# Fanless enclosure heater, 100 W

**Who needs it and why**
- Panel builders lose relays and contacts to condensation in switchgear and control cabinets.
- They need a small electric heater, screwed low on the cabinet's back panel, that keeps the air above its dew point without a fan.

**Volume and cost**
- 30,000 a year.
- Factory cost at most €9, assembled and tested.

**Electrical**
- 220 V, AC (50/60 Hz) or DC; 90 to 105 W at 220 V.
- Never more than 0.6 A at 220 V, cold start included, to spare the thermostat's contacts.
- Two supply terminals for rigid or flexible cores of 1.5 to 4 mm² (IEC 60999-1).
- An earthing point for 1.5 to 2.5 mm².
- Live parts to earthed metal: clearance at least 3 mm, creepage at least 4 mm.
- Withstands 2,000 V for 60 s.

**Fitting**
- Four M6 panel screws, in two rows 127 mm apart (vertical), 68 mm across. Other panels in the field have them 55 to 80 mm across; these must fit too.
- Sits flat on the panel.
- At most 160 mm high, 115 mm wide and 25 mm deep from the panel.
- At most 350 g.
- 50 mm is kept free all round.

**Duty and surroundings**
- May run without end in cabinet air of 40 °C.
- No part may pass its rated temperature, even at 10% overvoltage and mounted on spacers, where the panel takes no heat.
- The cabinet supplies the thermostat and a 2 A fuse. Its door is the guard: nobody touches the heater with the supply on, and no IP rating is needed.

**Design reasoning**

## What 100 W means with no help from the panel

The hard case is the one on spacers. Ten per cent overvoltage gives 1.21 × 100 = 121 W, all of it into 40 °C air. I reckon 10 W/m²K for natural convection and radiation together. The lead insulation sets the limit: PTFE is good to 260 °C. The surface needed is 121 / (10 × 220) = 0.055 m².

A flat plate at the brief's limits, 160 × 115 mm, has 0.037 m² on both faces and would settle near 370 °C. So the heater needs fins.

The current limit settles the heat source. 100 W is 0.455 A, so 0.6 A leaves little room for a surge.

| Choice | Options | Outcome |
|---|---|---|
| Heat source | PTC stones | Limit themselves, but draw a multiple of the running current when cold; over 0.6 A |
| | Silicone rubber mat | Good to about 200 °C; the metal may reach 240 °C |
| | **Nichrome wire on mica** | Cold current within 4% of hot; mica bears 500 °C |
| Base | Body and flanges from one extrusion | Fins must be milled off 40 mm of every piece; works against €9 |
| | **Separate stamped plate** | One die, and it backs the element |
| Plate metal | 2 mm steel | Adds about 145 g, for 440 g in all; over 350 g |
| | **2 mm aluminium** | About 75 g, needs no coating |
| Terminals | On top of the fins | 20.8 + 14.5 = 35 mm deep; over 25 mm |
| | **On the plate, between the front panel screws** | Uses space that is otherwise empty |

## Fitting it between four panel screws

The plate is 145 × 100 × 2 mm. Its slots are 21 × 6.5 mm and run crosswise, so they take M6 screws from 53.5 to 82.5 mm apart. Between the rows lies a finned body 105 mm long. The 31 mm wide terminal block sits between the front slots, and the earth stud between the rear ones.

The body has two plain walls and eight fins at 10.8 mm pitch, which make nine upright channels. The fins taper from 2 to 1.2 mm, because they carry less heat towards the tip. The section's exposed outline is about 381 mm, so the body offers 0.381 × 0.105 = 0.040 m². The plate adds 0.018 m², and the block and cut ends 0.003 m²: 0.061 m² in all. The metal then settles near 40 + 121 / 0.61 = 240 °C. A heater at the top of the band, 105 W, gives 127 W and 248 °C. On a steel panel at 220 V I expect about 140 °C.

## A wire that gives 100 W

220² / 100 asks for 484 Ω. Nichrome 80/20 wire 0.1 mm across has a section of 0.00785 mm². It is wound on a notched mica card in 50 runs:

- Length: 50 × 64 mm between notch roots, 49 × 2 mm round the edge and about 90 mm of tails make 3.39 m.
- Resistance: 1.09 × 3.39 / 0.00785 = 470 Ω cold and about 483 Ω hot, which is 100 W.
- If the turns stay as loose half circles, the wire is 3.56 m long and gives 95 W, still in the band.

## Clamping the element without glue

The card lies in a 2 mm mica frame between two 0.5 mm mica sheets, 3 mm in all. The body's walls run down 2.7 mm past its floor. They therefore stop 0.3 mm above the plate, and the four body screws clamp the mica and not the walls. Card and wire together are 2.1 mm thick against the frame's 2.0, so the sheets press on the wire.

The 2 mm floor would give an M3 screw only 2 mm of aluminium thread, on hot metal. Steel nuts clinched in from above give 2.4 mm, and the screws pull them further into their seats.

Each lead is spliced to the wire inside the frame. The splice is 5 mm wide and sits behind a neck 3 mm wide, so a tug on the lead goes into the frame and not into a 0.1 mm wire.

## Keeping 220 V off bare aluminium

The closest place in the element is where a wire tail passes a body screw. The tail runs 8.5 mm from the screw's axis, 6.0 mm from the edge of the 5 mm hole. Frame and sheet can each float 1 mm, in opposite directions. That leaves 4.0 mm along the mica plus the sheet's 0.5 mm, or 4.4 mm with the wire's own radius taken off.

## Terminals on a hot plate

The block stands on metal that may reach 240 °C, which rules out the usual moulding plastics. It is steatite. Fired ceramic holds no thread well and scatters by about 1%, so the threads are in two brass inserts lying loosely in tunnels. The insert takes the whole clamping force between its own thread and its bore, and the ceramic carries none of it.

The bore is 3.3 mm, for a rigid 4 mm² core (2.7 mm) or a flexible one (3.0 mm). It lies low in the insert, which leaves 2.9 mm of M3 thread above it.

One M3 screw with a wave washer holds the block to a steel standoff. A groove in the block's underside fits over the standoff and over a peg pushed up from the plate, so the block cannot turn.

The earth lug sits on the same hot metal. The usual tin plating melts at 232 °C, so the lug is nickel-plated, good to 300 °C.

Ordinary PVC would melt off a live core here. Each heater therefore comes with three cores, two for supply and one for earth: 1.5 mm² nickel-plated copper in PTFE, 2.3 mm across and 300 mm long. Along such a core the excess heat falls to 1/e in √(390 × 1.5 × 10⁻⁶ / (10 × π × 0.0023)) = 0.09 m. Even if the first 100 mm stays at 240 °C, the far end is at 40 + 200 × e^(−200/90) = 62 °C, and PVC is good to 70 °C.

## Making 30,000 a year

| Piece | Material | Process | What it asks of the shape |
|---|---|---|---|
| Finned body | Aluminium 6063-T6 | Extrude, saw, drill | One section; channels 13.8 mm deep and 8.6 to 8.8 mm wide at the root |
| Mounting plate | Aluminium 5052-H32 | Stamp in one die | Wide webs; peg half-sheared, no loose pin |
| Sheets, frame, card | Mica board | Die-cut | Flat outlines |
| Resistance wire | Nichrome | Wind on the card | Notches set pitch and length |
| Terminal housing | Steatite | Press upright, open the tunnels green, fire | Wells, seat and groove all along the press axis |
| Terminal inserts | Brass C360 | Saw from bar, drill, tap, nickel-plate | One section |
| Rating label | Polyimide film | Die-cut | Plain rectangle |

Bought in: screws, the block's wave washer, clinch nuts, standoff, M4 earth stud with toothed washer, nickel-plated lug, wave washer and nut, splices, PTFE-covered 0.75 mm² solid leads, and the three PTFE-covered cores for supply and earth.

## Built upside down

1. Clinch the nuts into the body, and the standoff and stud into the plate.
2. Wind the card, set it in its frame, splice on the leads and measure the resistance: 449 to 523 Ω cold gives 105 to 90 W hot, and anything else is rejected.
3. Lay the body on its fins. Sheet, element and sheet go into the open pocket, where the walls line them up sideways and flush ends line them up lengthwise.
4. Lay on the plate and drive the four countersunk screws.
5. Slide the inserts into the block and start their screws. Slide the block over the lead ends, screw it down and tighten the rear clamps.
6. Fit the earth lug, test at 2,000 V, stick on the label and pack the three cores with the heater.

## Against the brief

| Target | Verdict |
|---|---|
| 90 to 105 W | Met with wire of nominal resistance: 100 W calculated, 95 W if wound loose; the limits in step 2 catch the wire's tolerance. A plain resistance takes AC and DC alike |
| At most 0.6 A | Met: 220 / 470 = 0.47 A cold |
| Cores 1.5 to 4 mm² | Sizes met: 3.3 mm bore, and the screw closes to 0.45 mm above its floor; the standard's pull tests are to be made |
| Earthing point | Met: M4 stud with a 2.5 mm² ring lug |
| Clearance 3 mm, creepage 4 mm | Met if the wire tails are laid taut: 4.4 mm at the worst place |
| 2,000 V for 60 s | To be tested, on every heater |
| Panel screws | Met: 127 mm rows, 53.5 to 82.5 mm across |
| Flat on the panel | Met: heads flush, block screw's tip 0.9 mm inside |
| 160 × 115 × 25 mm | Met: 145 × 100.1 × 20.8 mm, label included |
| At most 350 g | Met: 295 g, or 312 g with its supply and earth cores |
| No part over its rating | To be tested: leads, supply and earth cores and rating label near 240 °C of 260, or 248 °C at 105 W; earth lug near 240 °C of 300; wire about 380 °C on mica good for 500 |
| €9 | Not costed; parts, assembly and test must be priced before release. The sawn extrusion, bare aluminium, die-cut dry element and absent cut-out serve it |

What I accept in return:

- The leads have only about 20 K in hand on spacers, and 12 K if the heater gives 105 W. A prototype must confirm it before the cut-out is finally left off.
- The heater does not regulate itself, and supply cores need heat-resistant insulation. The cabinet's own PVC wiring may meet the heater only at the far ends of the cores in the box, led away from the warm air above it. The test on spacers must confirm their 300 mm; they add 17 g and some cost.
- The terminals are open: on a 4 mm² rigid core the live screw heads lie only 1 mm down in their wells.
- A burnt-out element means a new heater.

design.py (build123d, millimetres) builds the pieces and their assembly, and ends with product, the parts list, where each made piece names the folder of its shop programs. Its other words: bodies: what moves as one, the first standing still; joins: how the copies of a body hold; joints: a tree, each at 0 in the pose drawn; flexible: thin and springy; stops: copies that meet at the end of a range; order: each copy with the way it comes from, and how far; show: about six seconds of the product at work; stands: false if it is held, hung or bolted down; mounted: what a wall, door or bench holds; comes_out: pulls right out; in_place: wound, tied or threaded where it sits; yearly: how many are made in a year; spec: the ratings, loads, sizes and flows of such a product; harnesses: wires and cables with their ends, holds and runs, cut to length.

FILE: design.py
"""Finned aluminium enclosure heater, 220 V, 100 W."""
from math import hypot

from build123d import *


VOLTS, WATTS = 220, 100

# Mounting plate
PLATE_W, PLATE_L, PLATE_T = 100, 145, 2
FIX_X, FIX_Y = 68, 127  # slot centres, for four M6 panel screws
SLOT_L, SLOT_W = 21, 6.5  # clearance for M6 (ISO 273: 6.4 to 6.6)
FRONT = -PLATE_L / 2
SLOT_ROW = FRONT + 10

BODY_L, BODY_H = 105, 18.5
BODY_Y = FRONT + 24.5 + BODY_L / 2
WALL, WALL_R, EDGE_R = 2.6, 1, 0.4
POCKET, FLOOR = 2.7, 2  # the pocket is 0.3 shallower than the element, so that the body screws clamp the element and not the walls
FINS, FIN_PITCH, FIN_ROOT, FIN_TIP = 8, 10.8, 2, 1.2
RIBS, RIB_H = 17, 0.1

# Body screws, in the second channel from each side
M3, M3_PITCH, M3_CLEAR = 3, 0.5, 3.4
SCREW_X, SCREW_Y = 3 * FIN_PITCH, BODY_L / 2 - 6.5
SCREWS = [(sx * SCREW_X, sy * SCREW_Y) for sy in (-1, 1) for sx in (-1, 1)]
CSK_D, CSK_HEAD, BODY_SCREW_L = 6.3, 5.5, 10  # ISO 7046 M3 in an ISO 15065 countersink, from below
CLINCH_HOLE, CLINCH_SHANK, CLINCH_D, CLINCH_H = 4.2, 0.9, 6.3, 1.5  # self-clinching M3 nuts, which the screws pull into the floor

# Element: a wound mica card in a mica frame, laid dry between two mica sheets; the rigid muscovite board bears 500 C
SHEET_W, SHEET_T, SHEET_R, FRAME_T = 93, 0.5, 0.5, 2
SHEET_HOLE = 5  # passes its screw wherever the element lies between the walls
CARD_W, CARD_L, CARD_T, CARD_PLAY = 83, 69, 1.9, 0.2  # with its wire the card is 0.1 thicker than the frame, so the sheets press on every run
CARD_Y, TOOTH_DEPTH = 2.5, 2.5  # vee notches in both ends keep the pitch
NOTCH_W, NOTCH_L = 28, 3  # way out for the leads
NECK_W, NECK_L, NEST_W, NEST_L = 3, 4.5, 5.5, 9  # each splice lies in a nest of the frame, behind a neck that takes the lead's pull
ELEMENT_Z = PLATE_T + SHEET_T + FRAME_T / 2
FLOOR_Z = PLATE_T + 2 * SHEET_T + FRAME_T
NEST_Y = -BODY_L / 2 + NOTCH_L + NECK_L

# Resistance wire, nichrome 80/20: wound tight into the notches, 3.39 m give 483 ohms when hot, which is 100 W at 220 V
WIRE_D, RUNS, RUN_PITCH = 0.1, 50, 1.6  # the runs lie on the card's two faces in turn; the turns are drawn as half circles
TAIL_HOLE, TAIL_R, TAIL_GRIP = 3, 0.5, 3  # each end is threaded through the frame and beds into its face on the way to its splice
TAIL_Y = NEST_Y + NEST_L - TAIL_HOLE / 2

# Leads: solid nickel-plated copper in PTFE, good to 260 C; a splice is crimped and spot-welded over each core and the wire's end
SPLICE_W, SPLICE_T, SPLICE_L = 5, 1.8, 7  # as crimped
LEAD_L, CORE_D = 14.5, 1

# Terminal housing
BLOCK_W, BLOCK_L, BLOCK_H, BLOCK_R, BLOCK_EDGE = 31, 19, 14.5, 4, 0.5
BLOCK_Y = FRONT + BLOCK_L / 2 + 1
VALLEY_W, VALLEY_H = 8.2, 10
POLE_X, CLAMP_Y = 9.9, 4.2
ENTRY_W, ENTRY_H, ENTRY_R, ENTRY_FLOOR = 5.2, 5.6, 2, 2.3
ENTRY_L, THROAT = 2.4, 4  # each entry narrows to a round throat before its insert
TUNNEL_FLOOR, TUNNEL_PLAY = 2, 0.3  # the insert goes in from the rear
WELL_D = 6.2
WELLS = [(x, y) for y in (-CLAMP_Y, CLAMP_Y) for x in (-POLE_X, POLE_X)]
SEAT_Z, BLOCK_HOLE, BLOCK_SCREW_L = 6.4, 3.6, 8  # under the block screw's head and wave washer
STANDOFF_L = 5  # clinched into the plate from below, for the block screw
PEG_Y, PEG_H = BLOCK_Y + 8.3, 1  # half-sheared from the plate
GROOVE_W, GROOVE_H = 4.5, 3.3  # slides over standoff and peg, which keep the housing from turning

# Terminal inserts: pillar terminals for cores of 1 to 4 mm2 (IEC 60999-1: rigid to 2.7 across, flexible to 3.0)
INSERT_W, INSERT_H, INSERT_L, INSERT_R = 4.8, 7, 13.5, 2
INSERT_Z = PLATE_T + TUNNEL_FLOOR + INSERT_H / 2
BORE, BORE_MOUTH, BORE_DROP = 3.3, 4.2, 1.05  # the bore lies low, to leave a diameter of thread above it
BORE_FLOOR = INSERT_Z - BORE_DROP - BORE / 2
CLAMP_L = 6  # on the largest rigid core the head stays 1 down in its well
CLAMP_Z = BORE_FLOOR + CORE_D + CLAMP_L
CLAMP_LIFTS = 0.45 - CORE_D, BORE - CORE_D, 5.2  # a supply screw down in the empty bore, clear of the bore, and off its thread

# Earth point: a flush M4 clinch stud, added on the bare plate between the rear slots; the fitter crimps the lug
M4, M4_CLEAR, STUD_L, NUT_AF, NUT_H = 4, 4.3, 10, 7, 3.2
EARTH_Y = SLOT_ROW + FIX_Y
WASHER_D, WASHER_T, TEETH, TOOTH_GAP = 8, 0.9, 8, 0.7  # DIN 6798 J, as tightened
LUG_T, LUG_L, BARREL_D, BARREL_BORE, BARREL_L = 0.8, 12, 3.9, 2.3, 5  # DIN 46234 4-2.5

# Rating label: white-coated film with a silicone adhesive, good to 260 C
LABEL_L, LABEL_H, LABEL_T, LABEL_R, LABEL_Z = 47, 16.5, 0.1, 0.5, PLATE_T + 9

# Screw heads: across, rim, height
PAN_M3 = 5.5, 1, 2  # JIS B 1111
TRUSS_M3 = 6.9, 0.5, 1.9  # JIS B 1111; it spreads the load on the ceramic

# Wave washers, DIN 137, which keep block screw and earth nut tight when hot: bore, outside and thickness, pressed flat
WAVE_M3, WAVE_M4, WAVE_T = (3.2, 7), (M4_CLEAR, 9), 0.5

SLOTS = [(sx * FIX_X / 2, y) for y in (SLOT_ROW, SLOT_ROW + FIX_Y) for sx in (-1, 1)]
PLATE_SCREWS = [(x, BODY_Y + y) for x, y in SCREWS]
PLATE_HOLES = [(CLINCH_HOLE, (0, BLOCK_Y)), (M4, (0, EARTH_Y))]
RUN_X = [(k - (RUNS - 1) / 2) * RUN_PITCH for k in range(RUNS)]
FROM_BELOW = Rot(180, 0, 0)
STANDING = Align.CENTER, Align.CENTER, Align.MIN


def make_plate():
    with BuildPart() as plate:
        with BuildSketch():
            Rectangle(PLATE_W, PLATE_L)
            with Locations(SLOTS):
                SlotOverall(SLOT_L, SLOT_W, mode=Mode.SUBTRACT)
            for d, at in PLATE_HOLES:
                with Locations(at):
                    Circle(d / 2, mode=Mode.SUBTRACT)
        extrude(amount=PLATE_T)
        with Locations([Pos(x, y) * FROM_BELOW for x, y in PLATE_SCREWS]):
            CounterSinkHole(M3_CLEAR / 2, CSK_D / 2, counter_sink_angle=90)
        with Locations((0, PEG_Y)):
            Cylinder(CLINCH_HOLE / 2, PLATE_T + PEG_H, align=STANDING)
            Cylinder(CLINCH_HOLE / 2, PEG_H, align=STANDING, mode=Mode.SUBTRACT)
    return plate.part


def body_section():
    """The extruded comb: two walls, a raised floor, and tapered fins with fine ribs."""
    rise, steps = BODY_H - POCKET - FLOOR - FIN_TIP / 2, 2 * RIBS
    flank = [((FIN_ROOT + (FIN_TIP - FIN_ROOT) * k / steps) / 2 + RIB_H * (k % 2), rise * k / steps) for k in range(steps + 1)]
    with BuildSketch() as fin:
        with BuildLine():
            Polyline([(-x, z) for x, z in reversed(flank)] + flank)
            ThreePointArc(flank[-1], (0, rise + FIN_TIP / 2), (-FIN_TIP / 2, rise))
        make_face()
    with BuildSketch() as section:
        with GridLocations(PLATE_W - WALL, 0, 2, 1):
            Rectangle(WALL, BODY_H, align=(Align.CENTER, Align.MIN))
        tops = section.vertices().group_by(Axis.Y)[-1].sort_by(Axis.X)
        fillet([tops[0], tops[3]], WALL_R)
        fillet([tops[1], tops[2]], EDGE_R)
        with Locations((0, POCKET)):
            Rectangle(PLATE_W, FLOOR, align=(Align.CENTER, Align.MIN))
        with Locations((0, POCKET + FLOOR)), GridLocations(FIN_PITCH, 0, FINS, 1):
            add(fin.sketch)
    return section.sketch


def make_body():
    section = body_section()
    with BuildPart() as body:
        with BuildSketch(Plane.XZ):
            add(section)
        extrude(amount=BODY_L / 2, both=True)
        with Locations(SCREWS):
            Hole(CLINCH_HOLE / 2)
    return body.part


def make_sheet():
    with BuildPart() as sheet:
        with BuildSketch():
            RectangleRounded(SHEET_W, BODY_L, SHEET_R)
            with Locations(SCREWS):
                Circle(SHEET_HOLE / 2, mode=Mode.SUBTRACT)
        extrude(amount=SHEET_T)
    return sheet.part


def make_frame():
    """It closes the element's edges, bears the screws, and gives room to the card, the splices and the leads."""
    with BuildPart() as frame:
        with BuildSketch() as outline:
            Rectangle(SHEET_W, BODY_L)
            with Locations((0, -BODY_L / 2)):
                Rectangle(NOTCH_W, 2 * NOTCH_L, mode=Mode.SUBTRACT)
            with Locations((-POLE_X, NEST_Y), (POLE_X, NEST_Y)):
                Rectangle(NECK_W, 2 * NECK_L, mode=Mode.SUBTRACT)
                Rectangle(NEST_W, NEST_L, align=(Align.CENTER, Align.MIN), mode=Mode.SUBTRACT)
            with Locations((0, CARD_Y)):
                Rectangle(CARD_W + 2 * CARD_PLAY, CARD_L + 2 * CARD_PLAY, mode=Mode.SUBTRACT)
            fillet(outline.vertices(), SHEET_R)
            with Locations(SCREWS):
                Circle(SHEET_HOLE / 2, mode=Mode.SUBTRACT)
            with Locations((RUN_X[0], TAIL_Y), (RUN_X[-1], TAIL_Y)):
                Circle(TAIL_HOLE / 2, mode=Mode.SUBTRACT)
        extrude(amount=FRAME_T)
    return frame.part


def make_card():
    with BuildPart() as card:
        with BuildSketch():
            RectangleRounded(CARD_W, CARD_L, SHEET_R)
            with Locations([(x + RUN_PITCH / 2, (-1) ** k * CARD_L / 2) for k, x in enumerate(RUN_X[:-1])]):
                RegularPolygon(TOOTH_DEPTH, 4, mode=Mode.SUBTRACT)
        extrude(amount=CARD_T)
    return card.part


def wire_path():
    """A flat helix round the card; both ends run on through the frame's holes to their splices."""
    lift, reach = (CARD_T + WIRE_D) / 2, CARD_L / 2 - TOOTH_DEPTH + (RUN_PITCH + WIRE_D) / 2
    turn_r, rim = hypot(RUN_PITCH / 2, lift), TAIL_HOLE / 2 - TAIL_R
    with BuildLine() as path:
        for side, x, z in ((-1, RUN_X[0], lift), (1, RUN_X[-1], -lift)):
            FilletPolyline((side * POLE_X, NEST_Y + SPLICE_L - TAIL_GRIP, 0), (side * POLE_X, TAIL_Y, 0), (side * (POLE_X + NEST_W / 2 - TAIL_R), TAIL_Y, -z),
                           (x - side * rim, TAIL_Y, -z), (x, TAIL_Y + rim, z), (x, CARD_Y + reach, z), radius=TAIL_R)
        for k, x in enumerate(RUN_X[:-1]):
            way = (-1) ** k
            if k:
                Line((x, CARD_Y - reach, way * lift), (x, CARD_Y + reach, way * lift))
            ThreePointArc((x, CARD_Y + way * reach, way * lift), (x + RUN_PITCH / 2, CARD_Y + way * (reach + turn_r), 0), (x + RUN_PITCH, CARD_Y + way * reach, -way * lift))
    return path.wire()


def make_wire():
    path = wire_path()
    with BuildPart() as wire:
        with BuildSketch(Plane(path @ 0, z_dir=path % 0)):
            Circle(WIRE_D / 2)
        sweep(path=path)
    return wire.part


def make_splice():
    """Crimped flat over the lead's core and the wire's end; the core is drawn as part of it"""
    with BuildPart() as splice:
        with BuildSketch(Plane.XZ):
            SlotOverall(SPLICE_W, SPLICE_T)
        extrude(amount=-SPLICE_L)
        with BuildSketch(Plane.XZ.offset(-SPLICE_L)):
            Circle(WIRE_D / 2)
        extrude(amount=TAIL_GRIP, mode=Mode.SUBTRACT)
    return splice.part


def make_housing():
    """Two rounded poles with a tunnel and two wells each, and a hexagon seat for the block screw between them."""
    front, throat_z = Plane.XZ.offset(BLOCK_L / 2), INSERT_Z - BORE_DROP - PLATE_T
    with BuildPart() as housing:
        with BuildSketch(Plane.XZ) as section:
            Rectangle(BLOCK_W, BLOCK_H, align=(Align.CENTER, Align.MIN))
            with Locations((0, VALLEY_H)):
                Rectangle(VALLEY_W, BLOCK_H, align=(Align.CENTER, Align.MIN), mode=Mode.SUBTRACT)
            fillet(section.vertices().group_by(Axis.Y)[-1], BLOCK_R)
            fillet(section.vertices().group_by(Axis.Y)[0], 2 * BLOCK_EDGE)
        extrude(amount=BLOCK_L / 2, both=True)
        fillet(housing.faces().filter_by(Axis.Y).edges(), BLOCK_EDGE)
        for x in (-POLE_X, POLE_X):
            with BuildSketch(front) as mouth:
                with Locations((x, ENTRY_FLOOR)):
                    Rectangle(ENTRY_W, ENTRY_H, align=(Align.CENTER, Align.MIN))
                fillet(mouth.vertices().group_by(Axis.Y)[0], ENTRY_R)
            with BuildSketch(front.offset(-ENTRY_L)), Locations((x, throat_z)):
                Circle(THROAT / 2)
            loft(mode=Mode.SUBTRACT)
        with BuildSketch(front.offset(-ENTRY_L)), Locations((-POLE_X, TUNNEL_FLOOR), (POLE_X, TUNNEL_FLOOR)):
            RectangleRounded(INSERT_W + TUNNEL_PLAY, INSERT_H + TUNNEL_PLAY, INSERT_R, align=(Align.CENTER, Align.MIN))
        extrude(amount=-BLOCK_L, mode=Mode.SUBTRACT)
        with Locations([(x, y, TUNNEL_FLOOR) for x, y in WELLS]):
            Cylinder(WELL_D / 2, BLOCK_H, align=STANDING, mode=Mode.SUBTRACT)
        with BuildSketch():
            Circle(GROOVE_W / 2)
            Rectangle(GROOVE_W, BLOCK_L / 2, align=(Align.CENTER, Align.MIN))
        extrude(amount=GROOVE_H, mode=Mode.SUBTRACT)
        with BuildSketch(Plane.XY.offset(SEAT_Z)):
            RegularPolygon(VALLEY_W / 2, 6, major_radius=False, rotation=30)
        extrude(amount=VALLEY_H - SEAT_Z, mode=Mode.SUBTRACT)
        Hole(BLOCK_HOLE / 2)
    return housing.part


def make_insert():
    with BuildPart() as insert:
        with BuildSketch(Plane.XZ):
            RectangleRounded(INSERT_W, INSERT_H, INSERT_R)
        extrude(amount=INSERT_L / 2, both=True)
        with Locations([Pos(0, side * INSERT_L / 2, -BORE_DROP) * Rot(-90 * side, 0, 0) for side in (-1, 1)]):
            CounterSinkHole(BORE / 2, BORE_MOUTH / 2, counter_sink_angle=90)
        with Locations((0, -CLAMP_Y, INSERT_H / 2), (0, CLAMP_Y, INSERT_H / 2)):
            Hole(M3 / 2, INSERT_H / 2 + BORE_DROP)
    return insert.part


def make_label():
    with BuildPart() as label:
        with BuildSketch():
            RectangleRounded(LABEL_L, LABEL_H, LABEL_R)
        extrude(amount=LABEL_T)
    return label.part


def cross_recess(d, top):
    """The cross of a screw of thread d whose head ends at top."""
    with BuildPart() as recess:
        for plane in (Plane.XZ, Plane.YZ):
            with BuildSketch(plane):
                Polygon((-0.15 * d, top - 0.5 * d), (0.15 * d, top - 0.5 * d), (0.6 * d, top), (-0.6 * d, top), align=None)
            extrude(amount=0.12 * d, both=True)
    return recess.part


def make_screw(d, length, head):
    across, rim, height = head
    recess, tip = cross_recess(d, height), d / 6
    with BuildPart() as screw:
        with BuildSketch(Plane.XZ):
            with BuildLine():
                Polyline((0, height), (0, -length), (d / 2 - tip, -length), (d / 2, tip - length), (d / 2, 0), (across / 2, 0), (across / 2, rim))
                TangentArc((0, height), (across / 2, rim), tangent=(1, 0))
            make_face()
        revolve()
        add(recess, mode=Mode.SUBTRACT)
    return screw.part


def make_body_screw():
    recess, neck, rim = cross_recess(M3, 0), (M3 - CSK_D) / 2, (CSK_HEAD - CSK_D) / 2
    with BuildPart() as screw:
        with BuildSketch(Plane.XZ):
            Polygon((0, 0), (0, -BODY_SCREW_L), (M3 / 2, -BODY_SCREW_L), (M3 / 2, neck), (CSK_HEAD / 2, rim), (CSK_HEAD / 2, 0), align=None)
        revolve()
        add(recess, mode=Mode.SUBTRACT)
    return screw.part


def make_clinch_nut():
    with BuildPart() as nut:
        Cylinder(CLINCH_D / 2, CLINCH_H, align=STANDING)
        Cylinder(CLINCH_HOLE / 2, 2 * CLINCH_SHANK)
        Hole(M3 / 2)
    return nut.part


def make_standoff():
    """Its hexagon head, which sinks flush into the plate, is left out"""
    with BuildPart() as standoff:
        Cylinder(CLINCH_HOLE / 2, STANDOFF_L, align=STANDING)
        Hole(M3 / 2)
    return standoff.part


def make_stud():
    """Its ribbed head, which sinks flush into the plate, is left out"""
    with BuildPart() as stud:
        Cylinder(M4 / 2, STUD_L, align=STANDING)
        chamfer(stud.edges().sort_by(Axis.Z)[-1], 0.12 * M4)
    return stud.part


def make_nut():
    with BuildPart() as nut:
        with BuildSketch():
            RegularPolygon(NUT_AF / 2, 6, major_radius=False)
            Circle(M4 / 2, mode=Mode.SUBTRACT)
        extrude(amount=NUT_H)
    return nut.part


def make_wave_washer(bore, outside):
    with BuildPart() as washer:
        Cylinder(outside / 2, WAVE_T, align=STANDING)
        Hole(bore / 2)
    return washer.part


def make_toothed_washer():
    with BuildPart() as washer:
        with BuildSketch():
            Circle(WASHER_D / 2)
            Circle(M4_CLEAR / 2, mode=Mode.SUBTRACT)
            with PolarLocations(M4_CLEAR / 2, TEETH):
                Rectangle(2 * TOOTH_GAP, TOOTH_GAP, mode=Mode.SUBTRACT)
        extrude(amount=WASHER_T)
    return washer.part


def make_earth_lug():
    with BuildPart() as lug:
        with BuildSketch():
            Circle(WASHER_D / 2)
            Rectangle(BARREL_BORE, LUG_L, align=(Align.CENTER, Align.MAX))
            Circle(M4_CLEAR / 2, mode=Mode.SUBTRACT)
        extrude(amount=LUG_T)
        with BuildSketch(Plane.XZ.offset(LUG_L - BARREL_L)), Locations((0, LUG_T + BARREL_BORE / 2)):
            Circle(BARREL_D / 2)
            Circle(BARREL_BORE / 2, mode=Mode.SUBTRACT)
        extrude(amount=BARREL_L)
    return lug.part


if __name__ == "__main__":
    sheet, splice, insert, clinch_nut = make_sheet(), make_splice(), make_insert(), make_clinch_nut()
    body_screw, clamp_screw = make_body_screw(), make_screw(M3, CLAMP_L, PAN_M3)
    seat, earth = Pos(0, BLOCK_Y, PLATE_T + SEAT_Z), Pos(0, EARTH_Y, PLATE_T) * Rot(0, 0, -90)
    assembly = Compound(children=[
        Location() * make_plate(),  # Mounting plate-1
        *[Pos(0, BODY_Y, z) * sheet for z in (PLATE_T, FLOOR_Z - SHEET_T)],  # Insulating sheet
        Pos(0, BODY_Y, ELEMENT_Z - FRAME_T / 2) * make_frame(),  # Element frame-1
        Pos(0, BODY_Y + CARD_Y, ELEMENT_Z - CARD_T / 2) * make_card(),  # Winding card-1
        Pos(0, BODY_Y, ELEMENT_Z) * make_wire(),  # Resistance wire-1
        *[Pos(x, BODY_Y + NEST_Y, ELEMENT_Z) * splice for x in (-POLE_X, POLE_X)],  # Splice
        Pos(0, BODY_Y, FLOOR_Z - POCKET) * make_body(),  # Finned body-1
        *[Pos(x, y, FLOOR_Z + FLOOR) * clinch_nut for x, y in PLATE_SCREWS],  # Clinch nut
        *[Pos(x, y) * FROM_BELOW * body_screw for x, y in PLATE_SCREWS],  # Body screw
        Pos(0, BLOCK_Y) * make_standoff(),  # Standoff-1
        Pos(0, BLOCK_Y, PLATE_T) * make_housing(),  # Terminal housing-1
        *[Pos(x, BLOCK_Y, INSERT_Z) * insert for x in (-POLE_X, POLE_X)],  # Terminal insert
        *[Pos(x, BLOCK_Y + y, CLAMP_Z) * clamp_screw for x, y in WELLS],  # Clamp screw
        seat * make_wave_washer(*WAVE_M3),  # Block washer-1
        seat * Pos(0, 0, WAVE_T) * make_screw(M3, BLOCK_SCREW_L, TRUSS_M3),  # Block screw-1
        Pos(0, EARTH_Y) * make_stud(),  # Earth stud-1
        earth * make_toothed_washer(),  # Toothed washer-1
        earth * Pos(0, 0, WASHER_T) * make_earth_lug(),  # Earth lug-1
        earth * Pos(0, 0, WASHER_T + LUG_T) * make_wave_washer(*WAVE_M4),  # Earth washer-1
        earth * Pos(0, 0, WASHER_T + LUG_T + WAVE_T) * make_nut(),  # Earth nut-1
        Plane.YZ * Pos(BODY_Y, LABEL_Z, PLATE_W / 2) * make_label(),  # Rating label-1
    ])


def lead(name, side, k):
    """A cold lead, from its splice to the rear screw of its insert."""
    x = side * POLE_X
    return {"name": f"Lead {name}", "after": f"Splice-{k}",
            "ends": {"joint": {"on": f"Splice-{k}", "by": "weld", "at": [x, BODY_Y + NEST_Y, ELEMENT_Z], "out": [0, -1, 0]},
                     "clamp": {"on": f"Terminal insert-{k}", "by": "screw", "at": [x, BLOCK_Y + CLAMP_Y, BORE_FLOOR + CORE_D / 2], "out": [0, 1, 0], "after": "@block"}},
            "runs": [["joint", LEAD_L, "clamp"]],
            "wires": [[name, "joint.1", "clamp.1", "0.75 mm2 solid PTFE white", round(WATTS / VOLTS, 2)]]}


def male_m3(start, length):
    return [{"male": True, "d": M3, "pitch": M3_PITCH, "from": [0, 0, start], "to": [0, 0, -length]}]


UP, DOWN = [0, 0, 1], [0, 0, -1]
POLES, FOUR = [("L", -1, 1), ("N", 1, 2)], (1, 2, 3, 4)
SHUT, OPEN, OUT = (round(360 * lift / M3_PITCH) for lift in CLAMP_LIFTS)
MICA = {"material": "mica sheet", "finish": "#e6e2de plastic"}
product = {
    "name": "Finned enclosure heater, 220 V 100 W",
    "yearly": 30000,
    "pieces": {
        "Mounting plate": {"folder": "plate", "material": "aluminium 5052-H32", "finish": "aluminium"},
        "Finned body": {"folder": "body", "material": "aluminium 6063-T6", "finish": "aluminium"},
        "Insulating sheet": {"folder": "sheet", **MICA},
        "Element frame": {"folder": "frame", **MICA},
        "Winding card": {"folder": "card", **MICA},
        "Resistance wire": {"folder": "wire", "material": "nichrome", "finish": "steel", "flexible": True},
        "Terminal housing": {"folder": "housing", "material": "ceramic steatite", "finish": "#f6f6fa ceramic"},
        "Terminal insert": {"folder": "insert", "material": "brass C360", "finish": "nickel"},
        "Rating label": {"folder": "label", "material": "polyimide film", "finish": "#f4f2fa plastic"},
        "Splice": {"bought": "bare parallel crimp splice 0.5 to 1 mm2, nickel-plated steel, 480 C", "material": "steel", "finish": "nickel"},
        "Body screw": {"bought": "countersunk cross-recess screw ISO 7046 M3x10", "material": "steel", "finish": "zinc steel", "threads": male_m3((M3 - CSK_D) / 2, BODY_SCREW_L)},
        "Clinch nut": {"bought": "CLINCH M3", "finish": "zinc steel"},
        "Standoff": {"bought": "STANDOFF M3x5", "finish": "zinc steel"},
        "Clamp screw": {"bought": "pan head cross-recess screw JIS B 1111 M3x6, flat point", "material": "steel", "finish": "nickel", "threads": male_m3(0, CLAMP_L)},
        "Block screw": {"bought": "truss head cross-recess screw JIS B 1111 M3x8", "material": "steel", "finish": "nickel", "threads": male_m3(0, BLOCK_SCREW_L)},
        "Block washer": {"bought": "DIN137 M3", "finish": "zinc steel"},
        "Earth stud": {"bought": "STUD M4x10", "finish": "zinc steel"},
        "Toothed washer": {"bought": "serrated lock washer DIN 6798 J 4.3", "material": "steel", "finish": "zinc steel"},
        "Earth lug": {"bought": "bare ring terminal DIN 46234 4-2.5, nickel-plated, 300 C", "material": "copper", "finish": "nickel"},
        "Earth washer": {"bought": "DIN137 M4", "finish": "zinc steel"},
        "Earth nut": {"bought": "ISO4032 M4", "finish": "zinc steel"},
    },
    "bodies": {"heater": [], "screw L": ["Clamp screw-1"], "screw N": ["Clamp screw-2"]},
    "joins": [*[[f"Splice-{k}", "Resistance wire-1", "crimp"] for k in (1, 2)],
              ["Resistance wire-1", "Winding card-1", "tie"],  # wound on
              *[[f"Clinch nut-{k}", "Finned body-1", "press"] for k in FOUR],
              ["Standoff-1", "Mounting plate-1", "press"], ["Earth stud-1", "Mounting plate-1", "press"],
              ["Rating label-1", "Finned body-1", "glue"]],
    "joints": [{"name": f"clamp {pole}", "type": "screw", "on": "heater", "moves": f"screw {pole}", "at": [side * POLE_X, BLOCK_Y - CLAMP_Y, CLAMP_Z],
                "axis": UP, "pitch": M3_PITCH, "range": [SHUT, OUT], "comes_out": True} for pole, side, _ in POLES],
    "stops": [{"joint": f"clamp {pole}", "at": SHUT, "between": [f"Clamp screw-{k}", f"Terminal insert-{k}"]} for pole, _, k in POLES],
    "show": [{"move": {"clamp L": turn, "clamp N": turn}, "seconds": 2} for turn in (OPEN, SHUT, 0)],
    "harnesses": [lead(*pole) for pole in POLES],
    "order": [
        # The body lies on its fins until the plate is on: the element goes dry into the open pocket, between the walls.
        {"put": ["Finned body-1"]},
        {"put": [f"Clinch nut-{k}" for k in FOUR], "from": UP, "travel": 25},
        {"put": ["Insulating sheet-2"], "from": DOWN, "travel": 15},
        {"group": "element", "steps": [{"put": ["Winding card-1"]},
                                       {"put": ["Resistance wire-1"], "in_place": "wound"},
                                       {"put": ["Element frame-1"], "from": UP, "travel": 10},
                                       {"put": ["Splice-1", "Splice-2"], "from": DOWN, "travel": 10}]},
        {"put": ["@element"], "from": DOWN, "travel": 15},
        {"put": ["Insulating sheet-1"], "from": DOWN, "travel": 15},
        {"group": "base", "steps": [{"put": ["Mounting plate-1"]},
                                    {"put": ["Standoff-1", "Earth stud-1"], "from": DOWN, "travel": 15}]},
        {"put": ["@base"], "from": DOWN, "travel": 20},
        {"put": [f"Body screw-{k}" for k in FOUR], "from": DOWN, "travel": 15},
        {"group": "block", "steps": [{"put": ["Terminal housing-1"]},
                                     {"put": ["Terminal insert-1", "Terminal insert-2"], "from": [0, 1, 0], "travel": 20},
                                     {"put": [f"Clamp screw-{k}" for k in FOUR], "from": UP, "travel": 15}]},
        {"put": ["@block"], "from": [0, -1, 0], "travel": 25},
        *[{"put": [copy], "from": UP, "travel": 20} for copy in ("Block washer-1", "Block screw-1", "Toothed washer-1", "Earth lug-1", "Earth washer-1", "Earth nut-1")],
        {"put": ["Rating label-1"], "from": [1, 0, 0], "travel": 10},
    ],
    "stands": False,
    "mounted": ["Mounting plate-1"],
    # Built into a cabinet: the terminals are open, and the 2 A fuse and the thermostat are the cabinet's.
    # The three loose cores for supply and earth, 17 g, are left out of the model and of its grams.
    "spec": {"volts": VOLTS, "watts": WATTS, "amps": round(WATTS / VOLTS, 3), "hz": 50, "hot": {"Resistance wire-1": 260},
             "size": [PLATE_L, PLATE_W, FLOOR_Z - POCKET + BODY_H], "grams": 295, "mates": [["Mounting plate-1", f"holes {FIX_Y} x {FIX_X}"], ["Earth stud-1", "M4"]]},
}
